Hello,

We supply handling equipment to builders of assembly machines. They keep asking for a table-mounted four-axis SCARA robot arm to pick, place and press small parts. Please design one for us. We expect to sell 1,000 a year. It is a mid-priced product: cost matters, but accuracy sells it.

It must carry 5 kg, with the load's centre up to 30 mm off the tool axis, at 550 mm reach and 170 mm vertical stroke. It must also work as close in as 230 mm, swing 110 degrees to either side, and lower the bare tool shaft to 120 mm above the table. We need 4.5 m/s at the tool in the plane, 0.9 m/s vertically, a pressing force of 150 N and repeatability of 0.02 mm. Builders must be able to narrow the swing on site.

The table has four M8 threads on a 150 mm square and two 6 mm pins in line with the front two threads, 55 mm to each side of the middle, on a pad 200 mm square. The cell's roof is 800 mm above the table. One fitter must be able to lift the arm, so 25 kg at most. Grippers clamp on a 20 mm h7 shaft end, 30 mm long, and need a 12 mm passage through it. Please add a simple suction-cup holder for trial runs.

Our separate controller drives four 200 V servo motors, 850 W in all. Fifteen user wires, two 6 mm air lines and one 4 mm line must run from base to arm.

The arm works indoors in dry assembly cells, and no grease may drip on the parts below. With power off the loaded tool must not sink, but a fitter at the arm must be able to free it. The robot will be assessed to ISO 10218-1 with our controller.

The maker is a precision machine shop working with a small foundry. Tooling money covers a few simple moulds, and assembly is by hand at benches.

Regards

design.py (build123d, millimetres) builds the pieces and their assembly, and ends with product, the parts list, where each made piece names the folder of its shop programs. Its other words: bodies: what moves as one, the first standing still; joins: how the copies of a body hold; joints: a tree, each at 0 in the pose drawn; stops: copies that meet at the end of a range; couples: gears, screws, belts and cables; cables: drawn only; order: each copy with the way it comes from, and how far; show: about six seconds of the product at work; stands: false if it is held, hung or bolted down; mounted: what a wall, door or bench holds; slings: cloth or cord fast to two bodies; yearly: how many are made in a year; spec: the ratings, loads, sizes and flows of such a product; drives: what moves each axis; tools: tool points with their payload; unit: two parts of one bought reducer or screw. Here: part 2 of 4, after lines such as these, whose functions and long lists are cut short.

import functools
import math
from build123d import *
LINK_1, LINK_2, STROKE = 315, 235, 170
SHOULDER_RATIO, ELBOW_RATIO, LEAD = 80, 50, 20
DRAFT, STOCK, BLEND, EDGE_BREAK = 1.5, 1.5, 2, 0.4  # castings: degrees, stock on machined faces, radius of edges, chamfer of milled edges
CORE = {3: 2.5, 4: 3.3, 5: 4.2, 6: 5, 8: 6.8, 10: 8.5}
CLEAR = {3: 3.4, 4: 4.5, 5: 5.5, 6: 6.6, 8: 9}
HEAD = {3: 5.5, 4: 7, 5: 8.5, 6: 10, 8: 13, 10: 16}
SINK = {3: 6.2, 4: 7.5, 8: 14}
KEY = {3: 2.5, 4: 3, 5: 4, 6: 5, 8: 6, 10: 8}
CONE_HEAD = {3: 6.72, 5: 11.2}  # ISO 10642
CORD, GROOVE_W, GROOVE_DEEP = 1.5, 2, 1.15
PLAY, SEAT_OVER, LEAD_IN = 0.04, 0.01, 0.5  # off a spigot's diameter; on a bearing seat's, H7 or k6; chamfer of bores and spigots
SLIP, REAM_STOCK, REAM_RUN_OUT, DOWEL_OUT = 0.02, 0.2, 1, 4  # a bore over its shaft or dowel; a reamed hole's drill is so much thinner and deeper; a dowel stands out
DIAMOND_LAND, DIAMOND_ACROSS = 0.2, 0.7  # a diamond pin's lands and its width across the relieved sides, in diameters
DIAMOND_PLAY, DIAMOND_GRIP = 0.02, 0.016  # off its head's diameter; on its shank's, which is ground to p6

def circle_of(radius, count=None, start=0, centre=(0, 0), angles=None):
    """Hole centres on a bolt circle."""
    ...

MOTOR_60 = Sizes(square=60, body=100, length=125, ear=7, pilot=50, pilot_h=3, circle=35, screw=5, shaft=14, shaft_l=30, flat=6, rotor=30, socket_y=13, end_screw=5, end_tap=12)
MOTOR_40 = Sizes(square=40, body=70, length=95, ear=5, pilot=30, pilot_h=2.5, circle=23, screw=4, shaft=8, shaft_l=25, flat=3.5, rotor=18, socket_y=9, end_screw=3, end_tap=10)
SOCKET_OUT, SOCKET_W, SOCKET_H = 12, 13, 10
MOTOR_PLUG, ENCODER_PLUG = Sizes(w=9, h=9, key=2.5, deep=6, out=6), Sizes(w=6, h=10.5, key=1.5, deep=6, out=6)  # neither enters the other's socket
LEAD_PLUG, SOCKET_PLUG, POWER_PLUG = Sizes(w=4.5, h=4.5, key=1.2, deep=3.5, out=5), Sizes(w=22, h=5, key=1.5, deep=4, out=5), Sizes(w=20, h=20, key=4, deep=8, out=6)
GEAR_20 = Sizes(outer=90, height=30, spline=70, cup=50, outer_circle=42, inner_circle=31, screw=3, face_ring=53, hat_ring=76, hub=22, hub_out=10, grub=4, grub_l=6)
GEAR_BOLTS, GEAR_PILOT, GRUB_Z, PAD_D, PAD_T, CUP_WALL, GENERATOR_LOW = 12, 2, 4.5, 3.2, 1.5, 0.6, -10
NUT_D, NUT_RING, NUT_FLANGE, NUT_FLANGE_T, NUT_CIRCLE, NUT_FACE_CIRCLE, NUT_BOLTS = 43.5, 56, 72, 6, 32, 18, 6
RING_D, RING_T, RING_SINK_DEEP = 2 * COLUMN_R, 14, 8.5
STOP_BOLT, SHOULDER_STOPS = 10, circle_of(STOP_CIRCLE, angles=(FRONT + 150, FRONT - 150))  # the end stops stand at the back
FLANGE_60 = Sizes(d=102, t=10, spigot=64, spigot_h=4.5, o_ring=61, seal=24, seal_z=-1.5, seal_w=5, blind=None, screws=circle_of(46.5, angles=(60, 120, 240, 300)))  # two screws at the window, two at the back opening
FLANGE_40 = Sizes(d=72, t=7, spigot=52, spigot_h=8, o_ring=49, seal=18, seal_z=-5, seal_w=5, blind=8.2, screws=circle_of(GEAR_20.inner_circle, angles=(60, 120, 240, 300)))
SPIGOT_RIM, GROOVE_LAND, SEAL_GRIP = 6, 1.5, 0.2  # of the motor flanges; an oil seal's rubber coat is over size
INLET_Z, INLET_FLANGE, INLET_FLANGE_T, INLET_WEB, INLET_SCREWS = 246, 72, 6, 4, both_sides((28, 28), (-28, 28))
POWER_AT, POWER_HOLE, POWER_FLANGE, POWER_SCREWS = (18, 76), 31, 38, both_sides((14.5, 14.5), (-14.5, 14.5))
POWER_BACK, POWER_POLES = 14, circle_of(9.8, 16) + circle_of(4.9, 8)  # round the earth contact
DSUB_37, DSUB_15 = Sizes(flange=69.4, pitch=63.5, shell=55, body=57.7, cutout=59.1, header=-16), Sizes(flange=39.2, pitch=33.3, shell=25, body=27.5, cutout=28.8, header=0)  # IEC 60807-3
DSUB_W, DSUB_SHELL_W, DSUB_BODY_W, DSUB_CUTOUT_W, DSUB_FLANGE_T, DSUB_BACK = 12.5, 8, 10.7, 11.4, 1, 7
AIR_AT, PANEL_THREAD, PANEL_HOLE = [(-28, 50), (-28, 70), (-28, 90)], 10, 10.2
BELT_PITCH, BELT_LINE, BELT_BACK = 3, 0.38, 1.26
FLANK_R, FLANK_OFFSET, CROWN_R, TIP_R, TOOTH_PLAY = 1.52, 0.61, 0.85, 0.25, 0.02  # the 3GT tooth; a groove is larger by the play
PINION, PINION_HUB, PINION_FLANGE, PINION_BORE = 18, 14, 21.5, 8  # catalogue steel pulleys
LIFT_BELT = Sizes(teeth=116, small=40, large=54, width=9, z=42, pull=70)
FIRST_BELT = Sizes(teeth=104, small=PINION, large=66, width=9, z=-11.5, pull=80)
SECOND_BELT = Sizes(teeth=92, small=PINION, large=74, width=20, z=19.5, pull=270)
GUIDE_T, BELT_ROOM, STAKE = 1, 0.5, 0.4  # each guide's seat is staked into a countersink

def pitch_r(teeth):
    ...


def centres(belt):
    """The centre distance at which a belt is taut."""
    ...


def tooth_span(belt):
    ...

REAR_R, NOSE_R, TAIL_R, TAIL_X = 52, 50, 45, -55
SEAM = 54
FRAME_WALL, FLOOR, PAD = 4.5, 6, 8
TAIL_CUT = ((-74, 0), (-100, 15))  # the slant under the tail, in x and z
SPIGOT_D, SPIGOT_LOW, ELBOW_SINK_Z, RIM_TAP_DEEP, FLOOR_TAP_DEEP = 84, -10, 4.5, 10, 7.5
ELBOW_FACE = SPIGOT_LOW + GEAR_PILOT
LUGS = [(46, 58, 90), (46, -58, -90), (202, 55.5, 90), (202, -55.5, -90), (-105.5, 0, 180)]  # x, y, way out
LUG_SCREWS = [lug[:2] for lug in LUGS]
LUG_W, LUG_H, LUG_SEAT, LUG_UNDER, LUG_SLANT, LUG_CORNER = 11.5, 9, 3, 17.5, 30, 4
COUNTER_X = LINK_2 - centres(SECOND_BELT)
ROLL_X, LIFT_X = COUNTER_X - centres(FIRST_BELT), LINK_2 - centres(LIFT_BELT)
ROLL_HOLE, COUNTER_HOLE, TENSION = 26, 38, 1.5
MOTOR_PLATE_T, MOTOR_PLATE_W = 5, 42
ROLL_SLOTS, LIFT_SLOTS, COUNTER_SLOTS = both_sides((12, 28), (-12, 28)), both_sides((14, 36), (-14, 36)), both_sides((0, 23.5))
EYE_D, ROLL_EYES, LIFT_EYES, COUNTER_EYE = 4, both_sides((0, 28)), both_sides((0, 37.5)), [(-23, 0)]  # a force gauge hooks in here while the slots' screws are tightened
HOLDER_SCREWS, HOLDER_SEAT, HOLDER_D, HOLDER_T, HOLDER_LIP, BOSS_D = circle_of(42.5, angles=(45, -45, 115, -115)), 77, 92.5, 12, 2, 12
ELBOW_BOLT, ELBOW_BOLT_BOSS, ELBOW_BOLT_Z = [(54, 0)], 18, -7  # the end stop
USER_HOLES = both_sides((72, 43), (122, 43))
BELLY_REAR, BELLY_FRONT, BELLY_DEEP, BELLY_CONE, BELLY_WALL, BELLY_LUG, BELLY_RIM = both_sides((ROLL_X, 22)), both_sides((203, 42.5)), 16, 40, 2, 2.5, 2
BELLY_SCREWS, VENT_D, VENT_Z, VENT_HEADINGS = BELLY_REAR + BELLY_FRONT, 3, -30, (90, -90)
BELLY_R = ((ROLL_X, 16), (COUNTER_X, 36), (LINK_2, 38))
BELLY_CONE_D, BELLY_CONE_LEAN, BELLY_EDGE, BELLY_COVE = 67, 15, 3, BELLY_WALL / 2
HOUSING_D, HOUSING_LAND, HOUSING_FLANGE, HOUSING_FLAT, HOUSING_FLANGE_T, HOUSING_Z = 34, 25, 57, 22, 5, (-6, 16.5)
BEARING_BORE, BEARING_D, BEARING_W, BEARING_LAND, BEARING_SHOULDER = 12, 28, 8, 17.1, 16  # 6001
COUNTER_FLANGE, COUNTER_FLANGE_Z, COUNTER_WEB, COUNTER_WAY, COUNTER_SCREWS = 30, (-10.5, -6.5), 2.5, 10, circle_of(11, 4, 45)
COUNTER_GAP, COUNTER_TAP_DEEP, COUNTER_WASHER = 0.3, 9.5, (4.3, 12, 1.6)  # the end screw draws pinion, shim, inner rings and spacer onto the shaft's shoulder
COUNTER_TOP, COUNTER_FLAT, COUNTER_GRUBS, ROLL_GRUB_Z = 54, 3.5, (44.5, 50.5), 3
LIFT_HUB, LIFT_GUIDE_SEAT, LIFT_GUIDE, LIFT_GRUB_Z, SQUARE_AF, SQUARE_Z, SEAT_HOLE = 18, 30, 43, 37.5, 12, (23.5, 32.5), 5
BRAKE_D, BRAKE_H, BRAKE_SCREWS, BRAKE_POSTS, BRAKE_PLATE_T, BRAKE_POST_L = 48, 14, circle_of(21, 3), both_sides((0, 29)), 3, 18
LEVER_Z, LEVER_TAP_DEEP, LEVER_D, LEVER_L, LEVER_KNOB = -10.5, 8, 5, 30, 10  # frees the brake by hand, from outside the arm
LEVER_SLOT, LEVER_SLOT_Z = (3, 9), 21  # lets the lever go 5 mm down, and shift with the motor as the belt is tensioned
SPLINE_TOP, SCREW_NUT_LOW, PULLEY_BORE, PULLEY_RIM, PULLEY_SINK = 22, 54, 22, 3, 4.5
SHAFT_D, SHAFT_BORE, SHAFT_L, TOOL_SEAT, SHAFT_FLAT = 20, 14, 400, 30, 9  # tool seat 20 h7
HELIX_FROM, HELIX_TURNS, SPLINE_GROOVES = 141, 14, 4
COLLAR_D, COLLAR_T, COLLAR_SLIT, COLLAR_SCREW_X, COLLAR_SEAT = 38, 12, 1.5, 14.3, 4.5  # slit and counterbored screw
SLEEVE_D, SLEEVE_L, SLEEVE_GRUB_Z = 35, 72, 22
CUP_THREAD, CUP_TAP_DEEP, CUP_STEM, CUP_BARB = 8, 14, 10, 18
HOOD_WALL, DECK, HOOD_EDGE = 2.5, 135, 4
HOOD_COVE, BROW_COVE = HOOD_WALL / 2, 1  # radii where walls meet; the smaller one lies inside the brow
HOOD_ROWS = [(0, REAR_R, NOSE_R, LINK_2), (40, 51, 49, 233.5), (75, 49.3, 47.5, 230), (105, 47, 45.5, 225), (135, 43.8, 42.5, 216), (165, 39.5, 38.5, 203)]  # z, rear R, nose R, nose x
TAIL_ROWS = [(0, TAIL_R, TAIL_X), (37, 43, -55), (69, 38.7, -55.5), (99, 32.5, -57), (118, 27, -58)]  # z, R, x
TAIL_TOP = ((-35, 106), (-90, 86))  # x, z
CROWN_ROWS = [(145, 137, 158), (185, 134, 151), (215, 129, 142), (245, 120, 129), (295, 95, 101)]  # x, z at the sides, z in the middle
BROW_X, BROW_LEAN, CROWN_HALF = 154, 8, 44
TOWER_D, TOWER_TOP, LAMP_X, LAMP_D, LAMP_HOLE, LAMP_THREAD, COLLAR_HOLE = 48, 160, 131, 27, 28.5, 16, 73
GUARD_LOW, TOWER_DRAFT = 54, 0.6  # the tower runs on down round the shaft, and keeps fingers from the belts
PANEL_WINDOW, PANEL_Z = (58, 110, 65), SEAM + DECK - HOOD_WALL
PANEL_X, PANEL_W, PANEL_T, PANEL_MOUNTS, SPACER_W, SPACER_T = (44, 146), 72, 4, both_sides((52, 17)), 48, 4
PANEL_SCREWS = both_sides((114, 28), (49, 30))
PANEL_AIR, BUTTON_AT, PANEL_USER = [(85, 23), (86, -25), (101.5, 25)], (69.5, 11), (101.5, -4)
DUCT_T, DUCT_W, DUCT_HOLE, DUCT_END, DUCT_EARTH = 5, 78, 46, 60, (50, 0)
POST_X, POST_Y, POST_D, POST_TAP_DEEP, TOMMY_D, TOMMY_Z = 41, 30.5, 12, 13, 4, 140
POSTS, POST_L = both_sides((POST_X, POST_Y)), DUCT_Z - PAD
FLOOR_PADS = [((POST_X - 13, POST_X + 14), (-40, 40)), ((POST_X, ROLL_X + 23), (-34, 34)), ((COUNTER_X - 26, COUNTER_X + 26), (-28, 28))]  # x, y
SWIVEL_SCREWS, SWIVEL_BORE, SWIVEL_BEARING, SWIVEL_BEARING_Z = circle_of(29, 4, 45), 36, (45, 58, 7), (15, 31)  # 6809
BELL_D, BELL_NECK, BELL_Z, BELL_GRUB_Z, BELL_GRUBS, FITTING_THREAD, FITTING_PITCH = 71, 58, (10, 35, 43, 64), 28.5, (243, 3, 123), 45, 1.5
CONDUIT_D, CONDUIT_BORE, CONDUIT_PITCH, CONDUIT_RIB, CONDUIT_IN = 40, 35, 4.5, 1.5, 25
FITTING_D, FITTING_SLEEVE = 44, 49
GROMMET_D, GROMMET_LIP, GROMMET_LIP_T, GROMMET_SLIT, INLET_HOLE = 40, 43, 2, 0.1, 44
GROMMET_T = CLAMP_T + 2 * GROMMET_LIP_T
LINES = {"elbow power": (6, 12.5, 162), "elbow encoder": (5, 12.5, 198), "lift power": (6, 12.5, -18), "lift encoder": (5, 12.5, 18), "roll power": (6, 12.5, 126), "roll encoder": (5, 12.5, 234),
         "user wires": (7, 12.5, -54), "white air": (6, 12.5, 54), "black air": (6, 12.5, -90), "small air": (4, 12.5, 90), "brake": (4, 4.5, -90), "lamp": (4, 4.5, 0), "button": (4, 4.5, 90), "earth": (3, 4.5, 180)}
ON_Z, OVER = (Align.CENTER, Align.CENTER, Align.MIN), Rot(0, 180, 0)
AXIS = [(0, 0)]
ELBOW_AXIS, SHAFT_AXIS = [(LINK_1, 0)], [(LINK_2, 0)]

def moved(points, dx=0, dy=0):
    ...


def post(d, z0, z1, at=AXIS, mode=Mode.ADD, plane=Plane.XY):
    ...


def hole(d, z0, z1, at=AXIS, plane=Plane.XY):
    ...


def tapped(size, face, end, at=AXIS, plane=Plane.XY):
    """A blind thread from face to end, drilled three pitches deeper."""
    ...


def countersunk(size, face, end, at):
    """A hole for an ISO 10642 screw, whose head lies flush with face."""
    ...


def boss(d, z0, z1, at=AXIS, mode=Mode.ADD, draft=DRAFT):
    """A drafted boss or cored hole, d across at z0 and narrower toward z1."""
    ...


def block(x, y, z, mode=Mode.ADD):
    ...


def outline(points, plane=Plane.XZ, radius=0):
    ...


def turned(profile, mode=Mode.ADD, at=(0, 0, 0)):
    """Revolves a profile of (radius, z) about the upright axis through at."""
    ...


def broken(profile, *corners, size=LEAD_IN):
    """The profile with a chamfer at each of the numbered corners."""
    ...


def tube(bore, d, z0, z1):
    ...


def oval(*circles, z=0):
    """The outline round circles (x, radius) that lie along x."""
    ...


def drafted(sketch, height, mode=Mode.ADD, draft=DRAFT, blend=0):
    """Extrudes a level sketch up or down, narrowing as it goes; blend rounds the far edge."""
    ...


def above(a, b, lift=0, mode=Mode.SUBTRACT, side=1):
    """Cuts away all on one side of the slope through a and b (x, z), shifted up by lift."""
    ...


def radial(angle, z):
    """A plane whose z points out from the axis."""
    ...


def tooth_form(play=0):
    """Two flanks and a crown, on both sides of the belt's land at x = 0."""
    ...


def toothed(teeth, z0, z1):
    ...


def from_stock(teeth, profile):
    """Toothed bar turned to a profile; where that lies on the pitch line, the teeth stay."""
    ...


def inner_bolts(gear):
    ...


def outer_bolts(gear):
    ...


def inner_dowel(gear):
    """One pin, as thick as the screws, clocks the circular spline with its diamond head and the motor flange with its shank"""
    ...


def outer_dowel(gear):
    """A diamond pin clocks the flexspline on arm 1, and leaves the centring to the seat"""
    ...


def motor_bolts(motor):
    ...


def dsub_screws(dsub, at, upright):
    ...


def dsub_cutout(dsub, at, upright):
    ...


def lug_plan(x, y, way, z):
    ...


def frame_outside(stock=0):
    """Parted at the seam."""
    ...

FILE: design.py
def frame_room(stock=0):
    """The tray, with its pads and bosses left standing."""
    wall, deep = FRAME_WALL, SEAM - FLOOR
    with BuildPart() as room:
        drafted(oval((TAIL_X, TAIL_R - wall), (0, TAIL_R - wall), z=SEAM), -deep)
        above(*TAIL_CUT, lift=FLOOR + 1, side=-1)
        drafted(oval((0, REAR_R - wall), (LINK_2, NOSE_R - wall), z=SEAM), -deep, blend=BLEND)
        with BuildPart(mode=Mode.SUBTRACT):
            boss(FLANGE_40.d + 3, FLOOR, PAD + stock, AXIS + SHAFT_AXIS, draft=5)
            for x, y in FLOOR_PADS:
                drafted(outline([(x[0], y[0]), (x[1], y[0]), (x[1], y[1]), (x[0], y[1])], Plane.XY.offset(FLOOR), 4), PAD + stock - FLOOR, draft=5)
            for x, y in LIFT_SLOTS:
                drafted(oval((0, BOSS_D / 2 + 0.5), (12, BOSS_D / 2 + 0.5)).moved(Pos(LIFT_X + x, y, FLOOR) * Rot(0, 0, math.copysign(90, y))), deep)
            for x, y in HOLDER_SCREWS:
                drafted(oval((0, BOSS_D / 2 + 1), (6, BOSS_D / 2 + 1)).moved(Pos(LINK_2 + x, y, FLOOR) * Rot(0, 0, math.degrees(math.atan2(y, x)))), deep)
            boss(BOSS_D, FLOOR, 14, BELLY_FRONT + USER_HOLES)
    return room.part


FLOOR_TAPS = moved(ROLL_SLOTS, ROLL_X) + moved(COUNTER_SLOTS, COUNTER_X) + circle_of(NUT_CIRCLE, NUT_BOLTS, centre=SHAFT_AXIS[0]) + BELLY_REAR
RIM_TAPS = LUG_SCREWS + moved(LIFT_SLOTS, LIFT_X) + moved(HOLDER_SCREWS, LINK_2)


def make_arm_2():
    with BuildPart() as frame:
        add(frame_outside())
        add(frame_room(), mode=Mode.SUBTRACT)
        bore, pilot = FLANGE_40.spigot / 2, GEAR_20.spline / 2
        turned([(0, SPIGOT_LOW), (pilot + LEAD_IN, SPIGOT_LOW), (pilot, SPIGOT_LOW + LEAD_IN), (pilot, ELBOW_FACE), (bore, ELBOW_FACE), (bore, PAD - LEAD_IN), (bore + LEAD_IN, PAD), (0, PAD)], Mode.SUBTRACT)
        hole(CLEAR[3], ELBOW_FACE, PAD, inner_bolts(GEAR_20))
        hole(SINK[3], ELBOW_SINK_Z, PAD, inner_bolts(GEAR_20))
        hole(GEAR_20.screw, ELBOW_FACE, PAD, inner_dowel(GEAR_20))
        seat = HOLDER_SEAT / 2
        turned([(0, PAD), (seat, PAD), (seat, SEAM - LEAD_IN), (seat + LEAD_IN, SEAM), (0, SEAM)], Mode.SUBTRACT, (LINK_2, 0, 0))
        for d, x in ((ROLL_HOLE, ROLL_X), (COUNTER_HOLE, COUNTER_X), (NUT_RING, LINK_2)):
            hole(d, 0, PAD, [(x, 0)])
        hole(4, SPIGOT_LOW, PAD, FLANGE_40.screws + FLOOR_TAPS)
        hole(STOP_BOLT, ELBOW_BOLT_Z, PAD, ELBOW_BOLT)
        countersunk(5, 0, PAD, POSTS)
        tapped(4, SEAM, SEAM - RIM_TAP_DEEP, RIM_TAPS)
        tapped(4, 0, FLOOR_TAP_DEEP, BELLY_FRONT + USER_HOLES)
        with BuildSketch(Plane(Pos(LIFT_X, 0, 0) * radial(90, LEVER_SLOT_Z).location).offset(40)):  # the brake lever's way through the wall
            SlotCenterToCenter(*LEVER_SLOT)
        extrude(amount=20, mode=Mode.SUBTRACT)
    return frame.part


def crown(inset):
    """All above the hood's arched front."""
    with BuildPart() as sky:
        for x, side, middle in CROWN_ROWS:
            with BuildSketch(Plane.YZ.offset(x)):
                with BuildLine():
                    drop = (middle - side) * (60 / CROWN_HALF) ** 2
                    top = middle - inset * 1.08
                    Bezier((-60, top - drop - inset * 0.5), (0, top + drop + inset * 0.5), (60, top - drop - inset * 0.5))
                    Polyline((60, top - drop - inset * 0.5), (60, 200), (-60, 200), (-60, top - drop - inset * 0.5))
                make_face()
        loft()
    return sky.part


@functools.cache
def hood_body(inset=0):
    """The hood's outside, or with an inset the room in it."""
    brow = BROW_X + inset
    with BuildPart() as tail:
        loft([oval((x, r - inset), (-5, r - inset), z=z) for z, r, x in TAIL_ROWS])
        above(*TAIL_TOP, lift=-inset * 1.06)
        block((-18, 60), (-60, 60), (-1, DECK), Mode.SUBTRACT)
        fillet(tail.faces().sort_by(Axis.Z)[-1].edges().sort_by(Axis.X)[:-1], HOOD_EDGE - inset)
    with BuildPart() as body:
        loft([oval((0, rear - inset), (x, nose - inset), z=z) for z, rear, nose, x in HOOD_ROWS])
        extrude(outline([(-70, DECK - inset), (brow, DECK - inset), (brow + 50 * math.tan(math.radians(BROW_LEAN)), DECK + 50), (-70, DECK + 50)]), 70, both=True, mode=Mode.SUBTRACT)
        add(crown(inset), mode=Mode.SUBTRACT)
        deck = body.faces().filter_by(Plane.XY).sort_by(Axis.Z)[-1]
        arch = body.faces().filter_by(GeomType.BSPLINE).sort_by(Axis.Z)[-1]
        for face, radius in ((deck, HOOD_EDGE), (arch, HOOD_EDGE + 2)):
            fillet([e for e in body.edges() if any(e.is_same(k) for k in face.edges()) and abs(e.center().X - brow) > 6], radius - inset)
        add(tail.part)
        step = min(body.faces().filter_by(GeomType.PLANE), key=lambda face: abs(face.center().X - brow))
        if inset:
            fillet(step.edges(), BROW_COVE)
            boss(TOWER_D, TOWER_TOP, GUARD_LOW, SHAFT_AXIS, Mode.SUBTRACT, TOWER_DRAFT)
        else:
            shelf = min(body.faces().filter_by(GeomType.PLANE), key=lambda face: face.center().X)
            fillet([step.edges().filter_by(Axis.Y)[0], shelf.edges().filter_by(lambda e: abs(e.center().Y) < 1).sort_by(Axis.X)[-1]], HOOD_COVE)
            boss(TOWER_D + 1, DECK - 25, TOWER_TOP, SHAFT_AXIS, draft=TOWER_DRAFT)
        fillet(body.faces().filter_by(GeomType.CONE).sort_by(Axis.X)[-1].edges().filter_by(GeomType.BSPLINE), HOOD_COVE)
    return body.part


def hood_outside():
    with BuildPart() as hood:
        add(hood_body())
        for lug in LUGS:
            drafted(lug_plan(*lug, 0), LUG_H, draft=2)
    return hood.part


def hood_openings():
    """Windows and holes, narrowing downward for the mould's draft."""
    top, through = DECK + 1, -HOOD_WALL - 2
    with BuildPart() as openings:
        x0, x1, w = PANEL_WINDOW
        drafted(outline([(x0, -w / 2), (x1, -w / 2), (x1, w / 2), (x0, w / 2)], Plane.XY.offset(top), 2), through, draft=2)
        for d, at in ((COLLAR_HOLE, AXIS), (CLEAR[3] + 0.2, PANEL_SCREWS)):
            boss(d, top, top + through, at, draft=1)
        boss(TOWER_D - 2 * HOOD_WALL + 0.5, TOWER_TOP, GUARD_LOW, SHAFT_AXIS, draft=TOWER_DRAFT)
        boss(SINK[4] + 0.2, LUG_H + 0.5, LUG_SEAT, LUG_SCREWS, draft=1)
        boss(CLEAR[4] + 0.1, LUG_SEAT, 0, LUG_SCREWS, draft=1)
    return openings.part


def make_hood():
    with BuildPart() as hood:
        add(hood_outside())
        add(hood_body(HOOD_WALL), mode=Mode.SUBTRACT)
        add(hood_openings(), mode=Mode.SUBTRACT)
        hole(LAMP_HOLE, DECK - HOOD_WALL, DECK, [(LAMP_X, 0)])
    return hood.part


def belly_body(inset=0):
    """The bottom cover's outside, or with an inset the room in it."""
    with BuildPart() as body:
        drafted(oval(*[(x, r - inset) for x, r in BELLY_R]), inset - BELLY_DEEP, draft=2)
        fillet(body.faces().sort_by(Axis.Z)[0].edges(), BELLY_EDGE - inset)
        boss(BELLY_CONE_D - 2 * inset, inset - BELLY_DEEP, inset - BELLY_CONE, SHAFT_AXIS, draft=BELLY_CONE_LEAN)
        tip, floor, _ = body.faces().filter_by(Plane.XY).sort_by(Axis.Z)
        fillet(floor.inner_wires()[0].edges(), BELLY_COVE + inset)
        fillet(tip.edges(), BELLY_EDGE - inset)
    return body.part


def belly_outside():
    with BuildPart() as cover:
        add(belly_body())
        drafted(oval(*[(x, r + BELLY_RIM) for x, r in BELLY_R]), -BELLY_LUG, draft=2)
        for x, y in BELLY_SCREWS:
            drafted(oval((0, 5.5), (7, 5.5)).moved(Pos(x, y) * Rot(0, 0, math.copysign(90, -y))), -BELLY_LUG, draft=2)
    return cover.part


def belly_openings():
    with BuildPart() as openings:
        boss(NUT_D + 3, -BELLY_CONE - 1, BELLY_WALL - BELLY_CONE + 1, SHAFT_AXIS, draft=1)
        boss(CLEAR[4] + 0.1, -BELLY_LUG - 0.5, 0, BELLY_SCREWS, draft=1)
    return openings.part


VENTS = [Plane(Pos(LINK_2, 0, 0) * radial(heading, VENT_Z).location) for heading in VENT_HEADINGS]


def make_bottom_cover():
    with BuildPart() as cover:
        add(belly_outside())
        add(belly_body(BELLY_WALL), mode=Mode.SUBTRACT)
        add(belly_openings(), mode=Mode.SUBTRACT)
        for vent in VENTS:
            hole(VENT_D, 0, BELLY_R[-1][1], plane=vent)
    return cover.part


def slots(at):
    with Locations(*at):
        SlotCenterToCenter(2 * TENSION, CLEAR[4], mode=Mode.SUBTRACT)


MOTOR_SCREWS = motor_bolts(MOTOR_40)[1::2]


def motor_plate(at, taps, eyes):
    with BuildPart() as plate:
        with BuildSketch():
            RectangleRounded(MOTOR_PLATE_W, 2 * at[0][1] + 14, 3)
            slots(at)
        extrude(amount=MOTOR_PLATE_T)
        hole(MOTOR_40.pilot + 0.2, 0, MOTOR_PLATE_T)
        hole(4, 0, MOTOR_PLATE_T, taps)
        hole(EYE_D, 0, MOTOR_PLATE_T, eyes)
    return plate.part


def make_roll_motor_plate():
    return motor_plate(ROLL_SLOTS, MOTOR_SCREWS, ROLL_EYES)


def make_lift_motor_plate():
    return motor_plate(LIFT_SLOTS, MOTOR_SCREWS + BRAKE_POSTS, LIFT_EYES)


def make_brake_plate():
    with BuildPart() as plate:
        extrude(oval((-BRAKE_POSTS[0][1], 5.5), (0, BRAKE_D / 2 + 1.5), (BRAKE_POSTS[0][1], 5.5)).rotate(Axis.Z, 90), BRAKE_PLATE_T, dir=(0, 0, 1))
        for d, at in ((LIFT_HUB + 1, AXIS), (CLEAR[3], BRAKE_SCREWS), (CLEAR[4], BRAKE_POSTS)):
            hole(d, 0, BRAKE_PLATE_T, at)
    return plate.part


HOLDER_PROFILE = broken([(NUT_RING / 2, -HOLDER_LIP), ((HOLDER_SEAT - PLAY) / 2, -HOLDER_LIP), ((HOLDER_SEAT - PLAY) / 2, 0), (HOLDER_D / 2, 0), (HOLDER_D / 2, HOLDER_T), (NUT_RING / 2, HOLDER_T)], 1, 5)
NUT_SCREWS, PULLEY_SCREWS = circle_of(NUT_CIRCLE, NUT_BOLTS), circle_of(NUT_FACE_CIRCLE, NUT_BOLTS)


def make_nut_holder():
    with BuildPart() as holder:
        turned(HOLDER_PROFILE)
        hole(4, -HOLDER_LIP, HOLDER_T, NUT_SCREWS)
        hole(CLEAR[4], 0, HOLDER_T, HOLDER_SCREWS)
    return holder.part


def nut_pulley_profile(belt, length):
    """z = 0 is the face that lies on the nut; a rim reaches over the nut's end."""
    return broken([(PULLEY_BORE / 2, 0), (NUT_D / 2, 0), (NUT_D / 2, -PULLEY_RIM), (pitch_r(belt.large), -PULLEY_RIM), (pitch_r(belt.large), length), (PULLEY_BORE / 2, length)], 2, 5)


def nut_pulley(belt, length):
    with BuildPart() as pulley:
        from_stock(belt.large, nut_pulley_profile(belt, length))
        hole(CLEAR[4], 0, length, PULLEY_SCREWS)
        hole(SINK[4], length - PULLEY_SINK, length, PULLEY_SCREWS)
    return pulley.part


SPLINE_PULLEY_L = tooth_span(SECOND_BELT)[1] - SPLINE_TOP
SCREW_PULLEY_L = SCREW_NUT_LOW - LIFT_BELT.z + 1


def make_spline_nut_pulley():
    return nut_pulley(SECOND_BELT, SPLINE_PULLEY_L)


def make_screw_nut_pulley():
    return nut_pulley(LIFT_BELT, SCREW_PULLEY_L)


# The pulleys below are drawn at their heights in arm 2. Each motor's shaft bottoms on a step in its pulley's bore.
LIFT_SHAFT_END, ROLL_SHAFT_END = (z + MOTOR_PLATE_T - MOTOR_40.shaft_l for z in (SEAM, PAD))
(LIFT_LOW, LIFT_HIGH), (FIRST_LOW, FIRST_HIGH) = tooth_span(LIFT_BELT), tooth_span(FIRST_BELT)
LIFT_BORE, PINION_SEAT = MOTOR_40.shaft + SLIP, tooth_span(SECOND_BELT)[0] - GUIDE_T
LIFT_PULLEY_PROFILE = broken([(SEAT_HOLE / 2, SQUARE_Z[0]), (LIFT_HUB / 2 - 1, SQUARE_Z[0]), (LIFT_HUB / 2 - 1, SQUARE_Z[1]), (LIFT_HUB / 2, SQUARE_Z[1]), (LIFT_HUB / 2, LIFT_LOW - GUIDE_T),
                              (LIFT_GUIDE_SEAT / 2, LIFT_LOW - GUIDE_T), (LIFT_GUIDE_SEAT / 2, LIFT_LOW), (pitch_r(LIFT_BELT.small), LIFT_LOW), (pitch_r(LIFT_BELT.small), LIFT_HIGH), (LIFT_GUIDE_SEAT / 2, LIFT_HIGH),
                              (LIFT_GUIDE_SEAT / 2, LIFT_HIGH + GUIDE_T), (LIFT_BORE / 2, LIFT_HIGH + GUIDE_T), (LIFT_BORE / 2, LIFT_SHAFT_END), (SEAT_HOLE / 2, LIFT_SHAFT_END)], 1, 11, size=0.3)
COUNTER_CUP = HOUSING_D + 3  # the pulley reaches round the housing, so that its belt runs beside the lower bearing
(FLANGE_LOW, FLANGE_HIGH), COUNTER_PILOT = COUNTER_FLANGE_Z, COUNTER_FLANGE - SLIP
COUNTER_LOW, JOURNAL_END, COUNTER_END = FLANGE_LOW - COUNTER_WEB, PINION_SEAT - COUNTER_GAP, COUNTER_TOP - COUNTER_GAP
COUNTER_PULLEY_PROFILE = broken([(COUNTER_WAY / 2, COUNTER_LOW), (pitch_r(FIRST_BELT.large), COUNTER_LOW), (pitch_r(FIRST_BELT.large), FIRST_HIGH), (COUNTER_CUP / 2, FIRST_HIGH), (COUNTER_CUP / 2, FLANGE_HIGH),
                                 (COUNTER_FLANGE / 2, FLANGE_HIGH), (COUNTER_FLANGE / 2, FLANGE_LOW), (COUNTER_WAY / 2, FLANGE_LOW)], 0, 3, 5, size=0.3)
COUNTERSHAFT_PROFILE = broken([(0, FLANGE_LOW), (COUNTER_PILOT / 2, FLANGE_LOW), (COUNTER_PILOT / 2, FLANGE_HIGH), (BEARING_SHOULDER / 2, FLANGE_HIGH), (BEARING_SHOULDER / 2, HOUSING_Z[0]), (BEARING_BORE / 2, HOUSING_Z[0]),
                               (BEARING_BORE / 2, JOURNAL_END), (PINION_BORE / 2, JOURNAL_END), (PINION_BORE / 2, COUNTER_END), (0, COUNTER_END)], 1, 6, 8, size=0.3)


def grub_holes(size, z, reach):
    """Two threads at right angles: one over the motor shaft's flat."""
    for angle in (0, 90):
        hole(size, 0, reach, plane=radial(angle, z))


def stakes(belt, seat):
    """The two beads that are raised from the seats into the guides' countersinks."""
    low, high = tooth_span(belt)
    deep = STAKE + PLAY / 2
    for face, inward in ((low - GUIDE_T, 1), (high + GUIDE_T, -1)):
        turned([(seat / 2, face), (seat / 2 + deep, face), (seat / 2, face + inward * deep)])


def flats(shape, z0, z1):
    with BuildSketch(Plane.XY.offset(z0)) as waste:
        Circle(15)
        add(shape, mode=Mode.SUBTRACT)
    extrude(waste.sketch, z1 - z0, mode=Mode.SUBTRACT)


def polygon(across, sides):
    with BuildSketch() as shape:
        RegularPolygon(across / 2, sides, major_radius=False, rotation=45 * (sides == 4))
    return shape.sketch


def make_lift_motor_pulley(staked=True):
    """Its square end is the hub of the brake's disc."""
    with BuildPart() as pulley:
        from_stock(LIFT_BELT.small, LIFT_PULLEY_PROFILE)
        if staked:
            stakes(LIFT_BELT, LIFT_GUIDE_SEAT)
        flats(polygon(SQUARE_AF, 4), *SQUARE_Z)
        grub_holes(3, LIFT_GRUB_Z, LIFT_HUB)
    return pulley.part


def make_countershaft_pulley():
    with BuildPart() as pulley:
        from_stock(FIRST_BELT.large, COUNTER_PULLEY_PROFILE)
        countersunk(3, COUNTER_LOW, FLANGE_LOW, COUNTER_SCREWS)
    return pulley.part


def make_countershaft():
    with BuildPart() as shaft:
        turned(COUNTERSHAFT_PROFILE)
        hole(3, FLANGE_LOW, FLANGE_HIGH, COUNTER_SCREWS)
        block((COUNTER_FLAT, PINION_BORE), (-PINION_BORE, PINION_BORE), (tooth_span(SECOND_BELT)[1] + GUIDE_T, COUNTER_TOP), Mode.SUBTRACT)
        tapped(4, COUNTER_END, COUNTER_END - COUNTER_TAP_DEEP)
    return shaft.part


LARGE_GUIDE_PROFILE = broken(tube(LIFT_GUIDE_SEAT + PLAY, LIFT_GUIDE, 0, GUIDE_T), 3, size=STAKE)
BEARING_SPACER_PROFILE = tube(BEARING_BORE + 0.2, BEARING_SHOULDER, 0, HOUSING_Z[1] - HOUSING_Z[0] - 2 * BEARING_W)
BRAKE_POST_PROFILE = tube(CLEAR[4], 7.5, 0, BRAKE_POST_L)


def ring(profile):
    with BuildPart() as part:
        turned(profile)
    return part.part


def make_large_belt_guide():
    return ring(LARGE_GUIDE_PROFILE)


def make_bearing_spacer():
    return ring(BEARING_SPACER_PROFILE)


def make_brake_post():
    return ring(BRAKE_POST_PROFILE)


BEARING_SEAT = (BEARING_D + SEAT_OVER) / 2
HOUSING_PROFILE = broken([(BEARING_SEAT, HOUSING_Z[0]), (HOUSING_D / 2, HOUSING_Z[0]), (HOUSING_D / 2, PAD), (HOUSING_FLANGE / 2, PAD), (HOUSING_FLANGE / 2, PAD + HOUSING_FLANGE_T), (HOUSING_D / 2, PAD + HOUSING_FLANGE_T),
                          (HOUSING_D / 2, HOUSING_Z[1]), (BEARING_SEAT, HOUSING_Z[1]), (BEARING_SEAT, HOUSING_Z[1] - BEARING_W), (HOUSING_LAND / 2, HOUSING_Z[1] - BEARING_W), (HOUSING_LAND / 2, HOUSING_Z[0] + BEARING_W), (BEARING_SEAT, HOUSING_Z[0] + BEARING_W)], 0, 1, 7)


def make_countershaft_housing():
    with BuildPart() as housing:
        turned(HOUSING_PROFILE)
        with BuildSketch(Plane.XY.offset(PAD)):
            with Locations(*COUNTER_SLOTS):
                SlotCenterToCenter(2 * TENSION, CLEAR[4])
        extrude(amount=HOUSING_FLANGE_T, mode=Mode.SUBTRACT)
        block((HOUSING_FLAT, HOUSING_FLANGE), (-HOUSING_FLANGE, HOUSING_FLANGE), HOUSING_Z, Mode.SUBTRACT)
        hole(EYE_D, PAD, PAD + HOUSING_FLANGE_T, COUNTER_EYE)
    return housing.part


COLLAR_PROFILE = broken(tube(SHAFT_D, COLLAR_D, 0, COLLAR_T), 0, 1, 2, 3)
CLAMP = Plane(origin=(COLLAR_SCREW_X, 0, COLLAR_T / 2), x_dir=(1, 0, 0), z_dir=(0, 1, 0))


def make_stop_collar():
    with BuildPart() as collar:
        turned(COLLAR_PROFILE)
        block((0, COLLAR_D), (-COLLAR_SLIT / 2, COLLAR_SLIT / 2), (0, COLLAR_T), Mode.SUBTRACT)
        with BuildSketch(CLAMP.offset(COLLAR_SEAT)):  # the counterbore opens outward, and so leaves no feather edge on the rim
            SlotCenterPoint((SINK[4], 0), (0, 0), SINK[4])
        extrude(amount=COLLAR_D, mode=Mode.SUBTRACT)
        hole(4, -COLLAR_D, 0, plane=CLAMP)
        hole(CLEAR[4], 0, COLLAR_SEAT, plane=CLAMP)
    return collar.part


SLEEVE_PROFILE = broken([(CORE[CUP_THREAD] / 2, TOOL_SEAT - SLEEVE_L), (SLEEVE_D / 2, TOOL_SEAT - SLEEVE_L), (SLEEVE_D / 2, TOOL_SEAT), (SHAFT_D / 2 + 0.01, TOOL_SEAT), (SHAFT_D / 2 + 0.01, 0), (CORE[CUP_THREAD] / 2, 0)], 1, 2, 3)


def make_tool_sleeve():
    """The user's tool holder; z = 0 is the shaft's end."""
    with BuildPart() as sleeve:
        turned(SLEEVE_PROFILE)
        hole(CUP_THREAD, TOOL_SEAT - SLEEVE_L, TOOL_SEAT - SLEEVE_L + CUP_TAP_DEEP)
        hole(5, 0, SLEEVE_D, plane=radial(0, SLEEVE_GRUB_Z))
    return sleeve.part


# ================================================================== duct and user panel
POST_PROFILE = broken([(0, 0), (POST_D / 2, 0), (POST_D / 2, POST_L), (0, POST_L)], 1, 2, size=0.3)


def make_duct_post():
    """A bar through its cross hole holds it while its screws are tightened."""
    with BuildPart() as bar:
        turned(POST_PROFILE)
        tapped(5, 0, POST_TAP_DEEP)
        tapped(5, POST_L, POST_L - POST_TAP_DEEP)
        hole(TOMMY_D, -POST_D, POST_D, plane=radial(0, TOMMY_Z))
    return bar.part


def make_duct_plate():
    with BuildPart() as plate:
        with BuildSketch() as plan:
            Circle(DUCT_W / 2)
            Rectangle(DUCT_END, DUCT_W, align=(Align.MIN, Align.CENTER))
            fillet(plan.vertices().group_by(Axis.X)[-1], 3)
        extrude(amount=DUCT_T)
        for d, at in ((DUCT_HOLE + 0.2, AXIS), (CLEAR[4], SWIVEL_SCREWS), (4, [DUCT_EARTH]), (5, PANEL_MOUNTS)):
            hole(d, 0, DUCT_T, at)
        countersunk(5, DUCT_T, 0, POSTS)
    return plate.part


CLIP_Z, CLIP_T, CLIP_GROOVE, CLIP_BORE, CLIP_D = SWIVEL_BEARING_Z[1] + SWIVEL_BEARING[2], 1.75, 1.85, 42.5, 52  # the DIN 471 groove for 45; the ring has no lugs, as the collar turns close round it
SPIGOT_FLANGE_T, SPIGOT_PILOT, SPIGOT_SHOULDER, BELL_SHOULDER, BELL_THREAD_Z = 8, 2.5, 48, 56, 46.5
SPIGOT_SEAT, BELL_SEAT = (SWIVEL_BEARING[0] + SEAT_OVER) / 2, (SWIVEL_BEARING[1] + SEAT_OVER) / 2
SPIGOT_PROFILE = broken([(SWIVEL_BORE / 2, -SPIGOT_PILOT), (DUCT_HOLE / 2, -SPIGOT_PILOT), (DUCT_HOLE / 2, 0), (BELL_D / 2 - 0.5, 0), (BELL_D / 2 - 0.5, SPIGOT_FLANGE_T), (SPIGOT_SHOULDER / 2, SPIGOT_FLANGE_T),
                         (SPIGOT_SHOULDER / 2, SWIVEL_BEARING_Z[0]), (SPIGOT_SEAT, SWIVEL_BEARING_Z[0]), (SPIGOT_SEAT, CLIP_Z + 4.5), (SWIVEL_BORE / 2, CLIP_Z + 4.5)], 0, 1, 8, 9)

BELL_PROFILE = broken([(BELL_SEAT, BELL_Z[0]), (BELL_D / 2, BELL_Z[0]), (BELL_D / 2, BELL_Z[1]), (BELL_NECK / 2, BELL_Z[2]), (BELL_NECK / 2, BELL_Z[3]), (FITTING_THREAD / 2, BELL_Z[3]), (FITTING_THREAD / 2, BELL_THREAD_Z),
                       (BELL_SHOULDER / 2, CLIP_Z + 3), (BELL_SHOULDER / 2, CLIP_Z), (BELL_SEAT, CLIP_Z)], 0, 4)
SWIVEL_SPACER_Z, SWIVEL_SPACER_D = SWIVEL_BEARING_Z[0] + SWIVEL_BEARING[2], SWIVEL_BEARING[1] - PLAY
SWIVEL_SPACER_PROFILE = broken(tube(CLIP_D, SWIVEL_SPACER_D, 0, SWIVEL_BEARING_Z[1] - SWIVEL_SPACER_Z), 1, 2, size=0.3)


def make_swivel_spigot():
    with BuildPart() as spigot:
        turned(SPIGOT_PROFILE)
        turned(tube(CLIP_BORE, 60, CLIP_Z, CLIP_Z + CLIP_GROOVE), Mode.SUBTRACT)
        hole(4, 0, SPIGOT_FLANGE_T, SWIVEL_SCREWS)
    return spigot.part


def make_swivel_spacer():
    """Lies between the outer rings; the collar's set screws bite on it."""
    return ring(SWIVEL_SPACER_PROFILE)


def make_swivel_collar():
    with BuildPart() as collar:
        turned(BELL_PROFILE)
        for angle in BELL_GRUBS:
            hole(4, 0, BELL_D, plane=radial(angle, BELL_GRUB_Z))
    return collar.part


PANEL_TAPS = PANEL_SCREWS + dsub_screws(DSUB_15, PANEL_USER, True)


def make_user_panel():
    with BuildPart() as panel:
        with BuildSketch():
            with Locations((sum(PANEL_X) / 2, 0)):
                RectangleRounded(PANEL_X[1] - PANEL_X[0], PANEL_W, 3)
            dsub_cutout(DSUB_15, PANEL_USER, True)
        extrude(amount=PANEL_T)
        hole(PANEL_HOLE, 0, PANEL_T, PANEL_AIR + [BUTTON_AT])
        hole(LAMP_THREAD + 0.2, 0, PANEL_T, [(LAMP_X, 0)])
        hole(3, 0, PANEL_T, PANEL_TAPS)
        countersunk(5, PANEL_T, 0, PANEL_MOUNTS)
    return panel.part


def make_panel_spacer():
    with BuildPart() as spacer:
        with BuildSketch():
            with Locations(((PANEL_X[0] + DUCT_END) / 2, 0)):
                RectangleRounded(DUCT_END - PANEL_X[0], SPACER_W, 3)
        extrude(amount=SPACER_T)
        hole(CLEAR[5], 0, SPACER_T, PANEL_MOUNTS)
    return spacer.part


# ================================================================== bought parts
@functools.cache
def cap_screw(size, length):
    with BuildPart() as screw:
        turned(broken([(0, -length), (size / 2, -length), (size / 2, 0), (HEAD[size] / 2, 0), (HEAD[size] / 2, size), (0, size)], 1, 4, size=size / 10))
        extrude(polygon(KEY[size], 6).moved(Pos(0, 0, size)), -0.55 * size, mode=Mode.SUBTRACT)
    return screw.part


@functools.cache
def button_screw(length):
    """ISO 7380 M4."""
    with BuildPart() as screw:
        turned([(0, -length), (1.55, -length), (2, 0.5 - length), (2, 0), (3.8, 0), (3.8, 0.3), (3.45, 0.9), (1.55, 2.2), (0, 2.2)])
        extrude(polygon(2.5, 6).moved(Pos(0, 0, 2.2)), -1.3, mode=Mode.SUBTRACT)
    return screw.part


@functools.cache
def dowel(d, length):
    return ring(broken([(0, 0), (d / 2, 0), (d / 2, length), (0, length)], 1, 2, size=d / 10))


def diamond_pin(d, length, low, high):
    """A round shank, and a head from low to high that bears on two lands only, toward +x and -x; along y it leaves room."""
    land, across = DIAMOND_LAND * d / 2, DIAMOND_ACROSS * d / 2
    reach = math.sqrt((d / 2) ** 2 - land ** 2)
    with BuildPart() as pin:
        add(dowel(d + DIAMOND_GRIP, length))
        with BuildSketch(Plane.XY.offset(low)):
            Circle(d)
            with BuildSketch(mode=Mode.SUBTRACT):
                Polygon((reach, -land), (d, 0), (reach, land), (0, across), (-reach, land), (-d, 0), (-reach, -land), (0, -across), align=None)
                Circle((d - DIAMOND_PLAY) / 2, mode=Mode.INTERSECT)
        extrude(amount=high - low, mode=Mode.SUBTRACT)
    return pin.part


@functools.cache
def set_screw(size, length):
    with BuildPart() as screw:
        turned(broken([(0, -length), (size / 2, -length), (size / 2, 0), (0, 0)], 1, size=0.12 * size))
        extrude(polygon(size / 2, 6), -0.39 * length, mode=Mode.SUBTRACT)
    return screw.part


@functools.cache
def countersunk_screw(size, length):
    """ISO 10642."""
    with BuildPart() as screw:
        turned(broken([(0, -length), (size / 2, -length), (size / 2, (size - CONE_HEAD[size]) / 2), (CONE_HEAD[size] / 2, 0), (0, 0)], 1, size=size / 10))
        extrude(polygon({3: 2, 5: 3}[size], 6), -0.44 * size, mode=Mode.SUBTRACT)
    return screw.part


@functools.cache
def jack_screw():
    """Holds a D-sub socket, and takes the plug's locking screw."""
    with BuildPart() as screw:
        extrude(polygon(4.75, 6), 5)
        post(3, -5, 0)
        hole(2.5, 1, 5)
    return screw.part


@functools.cache
def pan_screw():
    """ISO 7045 M3x6."""
    with BuildPart() as screw:
        turned([(0, -6), (1.15, -6), (1.5, -5.65), (1.5, 0), (2.8, 0), (2.8, 1.1), (1.6, 2.4), (0, 2.4)])
        for x, y in ((1.4, 0.35), (0.35, 1.4)):
            block((-x, x), (-y, y), (1, 3), Mode.SUBTRACT)
    return screw.part


@functools.cache
def sleeve(bore, d, length):
    return ring(tube(bore, d, 0, length))


@functools.cache
def o_ring(bore):
    with BuildPart() as seal:
        Torus((bore + CORD) / 2, CORD / 2)
    return seal.part


def oil_seal(flange, motor):
    shaft, seat, w = motor.shaft / 2, (flange.seal + SEAL_GRIP) / 2, flange.seal_w
    return ring([(seat, 0), (seat, w), (shaft + 0.8, w), (shaft, 1.5), (shaft + 1.5, 0.5), (shaft + 2, w - 1.2), (seat - 1.2, w - 1.2), (seat - 1.2, 0)])


def plug_key(kind, over=0):
    x, y = kind.w / 2 + over, kind.h / 2 + over
    return outline([(-x, -y), (x, -y), (x, y - kind.key), (x - kind.key, y), (-x, y)], Plane.XY)


def plug_hole(kind, mouth):
    """mouth is a place whose z points out of the socket."""
    add(Solid.extrude(plug_key(kind).face(), (0, 0, -kind.deep)).moved(mouth), mode=Mode.SUBTRACT)


@functools.cache
def plug(kind):
    with BuildPart() as part:
        extrude(plug_key(kind, 0.02), kind.deep, dir=(0, 0, -1))
        block((-kind.w / 2 - 1, kind.w / 2 + 1), (-kind.h / 2 - 1, kind.h / 2 + 1), (0, kind.out))
    return part.part


def facing_down(z):
    return Pos(0, 0, z) * OVER


def sockets(motor):
    """The mouths of the power and the encoder socket."""
    x = -(motor.square + SOCKET_OUT) / 2
    return (x, motor.socket_y, motor.body - 8), (x, -motor.socket_y, motor.body + SOCKET_H)


def socket(kind, mouth, inward):
    x, y, z = mouth
    block((x - SOCKET_OUT / 2, x + SOCKET_OUT / 2), (y - SOCKET_W / 2, y + SOCKET_W / 2), (z - SOCKET_H, z))
    block((x, x + inward), (y - math.copysign(SOCKET_W / 2, y), y), (z - SOCKET_H, z))
    plug_hole(kind, Pos(mouth))


@functools.cache
def stator(motor):
    """z = 0 is the mounting face; the shaft points down."""
    with BuildPart() as part:
        with BuildSketch() as square:
            Rectangle(motor.square, motor.square)
            chamfer(square.vertices(), motor.square / 20)
        extrude(amount=motor.body)
        for x, y in motor_bolts(motor):
            reach = HEAD[motor.screw] / 2 + 1
            block((x - math.copysign(reach, x), 2 * x), (y - math.copysign(reach, y), 2 * y), (motor.ear, motor.body), Mode.SUBTRACT)
        post(motor.pilot - PLAY, -motor.pilot_h, 0)
        hole(CLEAR[motor.screw], 0, motor.ear, motor_bolts(motor))
        hole(motor.shaft + 0.06, -motor.pilot_h, motor.body)
        hole(motor.rotor + 1, 12, motor.body - 12)
        socket(MOTOR_PLUG, sockets(motor)[0], SOCKET_OUT / 2 + 1)
    return part.part


@functools.cache
def encoder(motor):
    with BuildPart() as part:
        turned(broken([(0, motor.body), (motor.square / 2 - 2, motor.body), (motor.square / 2 - 2, motor.length), (0, motor.length)], 2, size=2))
        socket(ENCODER_PLUG, sockets(motor)[1], SOCKET_OUT + 4)
        hole(motor.rotor + 3, motor.body, motor.body + 12)
    return part.part


@functools.cache
def rotor(motor, flat_length):
    """Shaft, magnet stack and code disc."""
    r, stack, end = motor.shaft / 2, motor.rotor / 2, -motor.shaft_l
    with BuildPart() as part:
        turned([(0, end), (r - LEAD_IN, end), (r, end + LEAD_IN), (r, 12.05), (stack, 12.05), (stack, motor.body - 12.05), (r, motor.body - 12.05), (r, motor.body + 8), (stack, motor.body + 8), (stack, motor.body + 9), (0, motor.body + 9)])
        block((motor.flat, motor.shaft), (-r, r), (end, end + flat_length), Mode.SUBTRACT)
        hole(motor.end_screw, end, end + motor.end_tap)
    return part.part


def race(r, z, depth=3):
    return [(r, z + depth), (r + depth, z), (r, z - depth)]


def o_groove(bore, z, way):
    mid = (bore + CORD) / 2
    turned(tube(2 * mid - GROOVE_W, 2 * mid + GROOVE_W, z, z + way * GROOVE_DEEP), Mode.SUBTRACT)


def circular_spline(gear):
    """With the inner ring of the cross-roller bearing; z = 0 is its face toward the motor."""
    teeth, pilot, track = gear.cup / 2 + 0.05, (gear.spline - PLAY) / 2, gear.spline / 2 + 1.5
    with BuildPart() as part:
        turned([(teeth, 0), (pilot, 0), (pilot, -4), (track, -4), *race(track, -gear.height / 2), (track, 4 - gear.height), (teeth + 1.5, 4 - gear.height), (teeth + 1.5, -11), (teeth, -11)])
        o_groove(gear.face_ring, 0, -1)
        hole(gear.screw, 0, -12, inner_bolts(gear))
        hole(gear.screw + SLIP, 0, -DOWEL_OUT - 1, inner_dowel(gear))
    return part.part


def flexspline(gear):
    """The thin hat with the outer ring of the cross-roller bearing."""
    cup, track, outer, low = gear.cup / 2, gear.spline / 2 + 1.55, (gear.outer - PLAY) / 2, -gear.height
    with BuildPart() as part:
        turned([(cup - CUP_WALL, -1), (cup, -1), (cup, low + 1), (track, low + 1), *race(track, low / 2)[::-1], (track, -4), (outer, -4), (outer, low), (track, low), (track, low + 0.4), (cup - CUP_WALL, low + 0.4)])
        o_groove(gear.hat_ring, low, 1)
        hole(gear.screw, low, low + 14, outer_bolts(gear))
        hole(gear.screw + SLIP, low, low + DOWEL_OUT + 1, outer_dowel(gear))
    return part.part


SHOULDER_SHAFT_END, ELBOW_SHAFT_END = RING_T - GEAR_PILOT + FLANGE_60.t - MOTOR_60.shaft_l, PAD - ELBOW_FACE + FLANGE_40.t - MOTOR_40.shaft_l


def wave_generator(gear, motor, seat):
    """Its bore ends in a step, which the end screw draws onto the shaft's end: that sets its depth in the flexspline."""
    bore, hub, rim, way = (motor.shaft + SLIP) / 2, gear.hub / 2, gear.cup / 2 - CUP_WALL - 0.05, CLEAR[motor.end_screw] / 2
    with BuildPart() as part:
        turned([(bore, gear.hub_out), (hub, gear.hub_out), (hub, -3), (rim - 6, -3), (rim - 6, -1.5), (rim - 4.5, -1.5), (rim - 4.5, -3), (rim - 1.5, -3), (rim - 1.5, -1.5), (rim, -1.5),
                (rim, GENERATOR_LOW), (way, GENERATOR_LOW), (way, seat), (bore, seat)])
        grub_holes(gear.grub, GRUB_Z, hub)
    return part.part


def brass_pad():
    with BuildPart() as pad:
        post(PAD_D, 0, PAD_T)
    return pad.part


def nut_ring(z0, z1, flange):
    """The flanged outer ring of a nut's support bearing."""
    bore, seat = NUT_D / 2 + 0.05, (NUT_RING - PLAY) / 2
    with BuildPart() as part:
        turned([(bore, z1), *race(bore, (z0 + z1) / 2), (bore, z0), (seat, z0), (seat, z1)])
        turned(tube(NUT_RING - 2, NUT_FLANGE, flange, flange + NUT_FLANGE_T))
        hole(CLEAR[4], flange, flange + NUT_FLANGE_T, NUT_SCREWS)
    return part.part


SPLINE_RING_Z, SCREW_RING_Z, BALL_TRACKS = (-9, PAD + NUT_FLANGE_T), (SCREW_NUT_LOW + 4, SCREW_NUT_LOW + 30), circle_of(SHAFT_D / 2 + 0.3, SPLINE_GROOVES, 45)


def nut(z0, z1, ring_z, face, splined):
    r = (NUT_D - PLAY) / 2
    with BuildPart() as part:
        turned([(SHAFT_D / 2 + 0.03, z1), (r, z1), *race(r, sum(ring_z) / 2), (r, z0), (SHAFT_D / 2 + 0.03, z0)])
        hole(4, face, face + (11 if face == z0 else -11), PULLEY_SCREWS)
        if splined:
            post(2.9, z0 + 4, z1 - 4, BALL_TRACKS)
    return part.part


def ball_screw_spline():
    """Hollow, with straight ball grooves and a helical one; z = 0 is the tool's end."""
    r = SHAFT_D / 2
    with BuildPart() as turn:
        with BuildLine():
            helix = Helix(LEAD, LEAD / 2, r + 0.3)
        with BuildSketch(Plane.XZ):
            with Locations((r + 0.3, 0)):
                Circle(1.7)
        sweep(path=helix, is_frenet=True)
    with BuildPart() as shaft:
        turned(broken(tube(SHAFT_BORE, SHAFT_D, 0, SHAFT_L), 1, 2))
        for k in range(2 * HELIX_TURNS):
            add(turn.part.moved(Pos(0, 0, HELIX_FROM + k * LEAD / 2) * Rot(0, 0, 20 + 180 * k)), mode=Mode.SUBTRACT, clean=False)
        hole(3, 0, SHAFT_L, BALL_TRACKS)
        block((SHAFT_FLAT, r), (-r, r), (SLEEVE_GRUB_Z - 6, SLEEVE_GRUB_Z + 6), Mode.SUBTRACT)
    return shaft.part


def pinion(belt, hub_top):
    """A flanged catalogue pulley with its hub on top."""
    low, high = tooth_span(belt)
    post(PINION_FLANGE, low - GUIDE_T, low)
    toothed(PINION, low, high)
    post(PINION_FLANGE, high, high + GUIDE_T)
    post(PINION_HUB, high, hub_top)


def roll_motor_pulley():
    with BuildPart() as part:
        pinion(FIRST_BELT, PAD - 1)
        hole(PINION_BORE + SLIP, ROLL_SHAFT_END, PAD)
        hole(SEAT_HOLE, FIRST_LOW - GUIDE_T, ROLL_SHAFT_END)
        grub_holes(3, ROLL_GRUB_Z, PINION_HUB)
    return part.part


def countershaft_pinion():
    with BuildPart() as part:
        pinion(SECOND_BELT, COUNTER_TOP)
        hole(PINION_BORE + SLIP, PINION_SEAT, COUNTER_TOP)
        for z in COUNTER_GRUBS:
            hole(4, 0, PINION_HUB, plane=radial(0, z))
    return part.part


def timing_belt(belt):
    """The small pulley stands at the origin; the teeth are counted along the pitch line from its far side."""
    small, large, span, land = pitch_r(belt.small), pitch_r(belt.large), centres(belt), BELT_LINE - TOOTH_PLAY
    slant = math.asin((large - small) / span)
    wrap, free, places = small * (math.pi / 2 - slant), span * math.cos(slant), []
    for k in range(1 - belt.teeth // 2, 1 + belt.teeth // 2):
        run, side = abs(k) * BELT_PITCH, math.copysign(1, k)
        if run < wrap + free:
            x, r, angle, along = 0, small, math.pi - min(run, wrap) / small, max(run - wrap, 0)
        else:
            x, r, angle, along = span, large, math.pi / 2 + slant - (run - wrap - free) / large, 0
        places.append(Pos(x, 0) * Rot(0, 0, side * math.degrees(angle)) * Pos(r - land, -side * along))
    tooth = tooth_form()
    with BuildPart() as part:
        with BuildSketch() as band:
            add(oval((0, small - land + BELT_BACK), (span, large - land + BELT_BACK)))
            add(oval((0, small - land), (span, large - land)), mode=Mode.SUBTRACT)
            with Locations(*places):
                add(tooth)
        extrude(band.sketch, belt.width, dir=(0, 0, 1))
    return part.part


BRAKE_MOUTH = radial(225, -BRAKE_H / 2).location * Pos(0, 0, BRAKE_D / 2)
BRAKE_LEVER = radial(90, LEVER_Z).location * Pos(0, 0, BRAKE_D / 2)


def brake_body():
    """z = 0 is its mounting face, on top."""
    with BuildPart() as part:
        turned([(LIFT_HUB / 2 + 0.5, 0), (BRAKE_D / 2, 0), (BRAKE_D / 2, -BRAKE_H), (LIFT_HUB / 2 + 0.5, -BRAKE_H), (LIFT_HUB / 2 + 0.5, -7), (12.5, -7), (12.5, -3), (LIFT_HUB / 2 + 0.5, -3)])
        hole(3, 0, -8, BRAKE_SCREWS)
        plug_hole(LEAD_PLUG, BRAKE_MOUTH)
        hole(4, BRAKE_D / 2, BRAKE_D / 2 - LEVER_TAP_DEEP, plane=radial(90, LEVER_Z))
    return part.part


def brake_lever():
    """z = 0 bears on the brake's rim; the knob stands outside the arm."""
    with BuildPart() as part:
        post(4, 1 - LEVER_TAP_DEEP, 0)
        post(LEVER_D, 0, LEVER_L)
        post(LEVER_KNOB, LEVER_L, LEVER_L + LEVER_KNOB)
    return part.part


def brake_disc():
    with BuildPart() as part:
        post(24.9, -6.95, -3.05)
        extrude(polygon(SQUARE_AF + 0.1, 4), -BRAKE_H, mode=Mode.SUBTRACT)
    return part.part


@functools.cache
def swivel_bearing(inner):
    bore, d, w = SWIVEL_BEARING
    track = (bore + d) / 4 - 1.2
    if inner:
        return ring([(bore / 2, w), (track, w), *race(track, w / 2, 1.8), (track, 0), (bore / 2, 0)])
    land, lip, sunk = d / 2 - 1.7, track + 0.05, 0.4  # the seals lie below the rings' faces
    return ring([(d / 2, w), (land, w), (land, w - sunk), (lip, w - sunk), *race(lip, w / 2, 1.8), (lip, sunk), (land, sunk), (land, 0), (d / 2, 0)])


def circlip():
    with BuildPart() as clip:
        turned(tube(CLIP_BORE, CLIP_D, 0, CLIP_T))
        block((0, 30), (-3, 3), (0, CLIP_T), Mode.SUBTRACT)
    return clip.part


@functools.cache
def grommet():
    """Each line is laid in through a slit, with its plugs on. The clamp squeezes the waist between the lips, and so the lines."""
    waist, lip, t = GROMMET_D / 2, GROMMET_LIP / 2, GROMMET_LIP_T
    with BuildPart() as part:
        turned([(0, 0), (lip, 0), (lip, t), (waist, t), (waist, GROMMET_T - t), (lip, GROMMET_T - t), (lip, GROMMET_T), (0, GROMMET_T)])
        for d, radius, angle in LINES.values():
            hole(d, 0, GROMMET_T, circle_of(radius, angles=[angle]))
            with Locations(Rot(0, 0, angle) * Pos(radius, 0, 0)):
                Box(lip, GROMMET_SLIT, GROMMET_T, align=(Align.MIN, Align.CENTER, Align.MIN), mode=Mode.SUBTRACT)
    return part.part


def conduit_elbow(rise, bend, reach, threaded):
    """Leaves its seat along z and turns toward x, where a sleeve with two catches takes the conduit."""
    outlet = Plane(origin=(0, 0, rise + bend), x_dir=(0, 1, 0), z_dir=(1, 0, 0))
    with BuildPart() as part:
        if threaded:
            post(BELL_NECK - 2, 0, 4)
            post(FITTING_THREAD, -12, 0)
        else:
            with BuildSketch():
                RectangleRounded(INLET_FLANGE, INLET_FLANGE, 8)
            extrude(amount=INLET_FLANGE_T)
            hole(CLEAR[4], 0, INLET_FLANGE_T, INLET_SCREWS)
            block((CONDUIT_D / 2, INLET_FLANGE / 2), (-INLET_WEB / 2, INLET_WEB / 2), (0, rise + bend / 2))  # a web in the bend
        for d, mode in ((FITTING_D - 0.2, Mode.ADD), (CONDUIT_BORE + 1, Mode.SUBTRACT)):
            post(d, 0 if mode == Mode.ADD else -12, rise, mode=mode)
            with BuildSketch(Plane.XY.offset(rise)):
                Circle(d / 2)
            revolve(axis=Axis((bend, 0, rise), (0, 1, 0)), revolution_arc=90, mode=mode)
            post(d, bend, reach, mode=mode, plane=outlet)
            if mode == Mode.ADD:
                post(FITTING_SLEEVE - 1, bend + 5, reach, plane=outlet)
                post(FITTING_SLEEVE + 1, reach - 20, reach, plane=outlet)
                catch, level = FITTING_SLEEVE / 2 + 2.5, rise + bend
                block((reach - 16, reach - 3), (-catch, catch), (level - 11, level + 11))
                for side in (1, -1):  # a tongue in each catch's frame
                    block((reach - 14.5, reach - 4.5), (side * (catch - 1.5), side * catch), (level - 9.5, level + 9.5), Mode.SUBTRACT)
                    block((reach - 13, reach - 6), (side * (catch - 1.5), side * catch), (level - 8, level + 8))
        hole(CONDUIT_D + 0.1, reach - CONDUIT_IN, reach, plane=outlet)
    return part.part


def conduit(path):
    """Corrugated along the path."""
    ribs = round(path.length / CONDUIT_PITCH)
    rim = lambda t, d: Wire.make_circle(d / 2, Plane(path @ t, x_dir=(path % t).cross(Vector(0.4, -1, 0)), z_dir=path % t))
    skin = [rim((k + f) / ribs, d) for k in range(ribs) for f, d in ((0, CONDUIT_D - 2 * CONDUIT_RIB), (0.25, CONDUIT_D), (0.75, CONDUIT_D))] + [rim(1, CONDUIT_D - 2 * CONDUIT_RIB)]
    lining = [rim(k / 60, CONDUIT_BORE) for k in range(61)]
    walls = [face for rims in (skin, lining) for face in Solid.make_loft(rims, ruled=True).faces() if len(face.edges()) > 1]
    return Solid(Shell(walls + [Face(skin[k], [lining[k]]) for k in (0, -1)]))


def power_socket():
    with BuildPart() as part:
        with BuildSketch():
            RectangleRounded(POWER_FLANGE, POWER_FLANGE, 3)
        extrude(amount=3)
        post(33, 3, 24)
        hole(27, 12, 24)
        block((-1.5, 1.5), (11, 14), (12, 24))
        post(1.6, 12, 20, POWER_POLES)
        post(1.6, 12, 22)  # the earth contact leads
        post(POWER_HOLE - 1, -POWER_BACK, 0)
        plug_hole(POWER_PLUG, facing_down(-POWER_BACK))
        hole(CLEAR[3], 0, 3, POWER_SCREWS)
    return part.part


def dsub_mouth(size):
    return Pos(size.header, 0) * facing_down(-DSUB_BACK)


@functools.cache
def dsub(size):
    with BuildPart() as part:
        with BuildSketch():
            RectangleRounded(size.flange, DSUB_W, 1.5)
        extrude(amount=DSUB_FLANGE_T)
        with BuildSketch() as shell:
            Trapezoid(size.shell, DSUB_SHELL_W, 80)
            fillet(shell.vertices(), 2)
        extrude(amount=DSUB_BACK)
        with BuildSketch():
            RectangleRounded(size.body, DSUB_BODY_W, 2)
        extrude(amount=-DSUB_BACK)
        plug_hole(SOCKET_PLUG, dsub_mouth(size))
        extrude(offset(shell.sketch, -0.7, mode=Mode.PRIVATE).moved(Pos(0, 0, DSUB_BACK)), -1.5, mode=Mode.SUBTRACT)
        hole(3.2, 0, DSUB_FLANGE_T, dsub_screws(size, (0, 0), False))
    return part.part


PANEL_PART_BACK, AIR_6_H, AIR_4_H, BUTTON_BACK, LAMP_BACK, LAMP_BEZEL = 10, 17, 6, 14, 23, 13.5
LAMP_MOUTH = radial(170, 4.5 - LAMP_BACK).location * Pos(0, 0, LAMP_THREAD / 2)
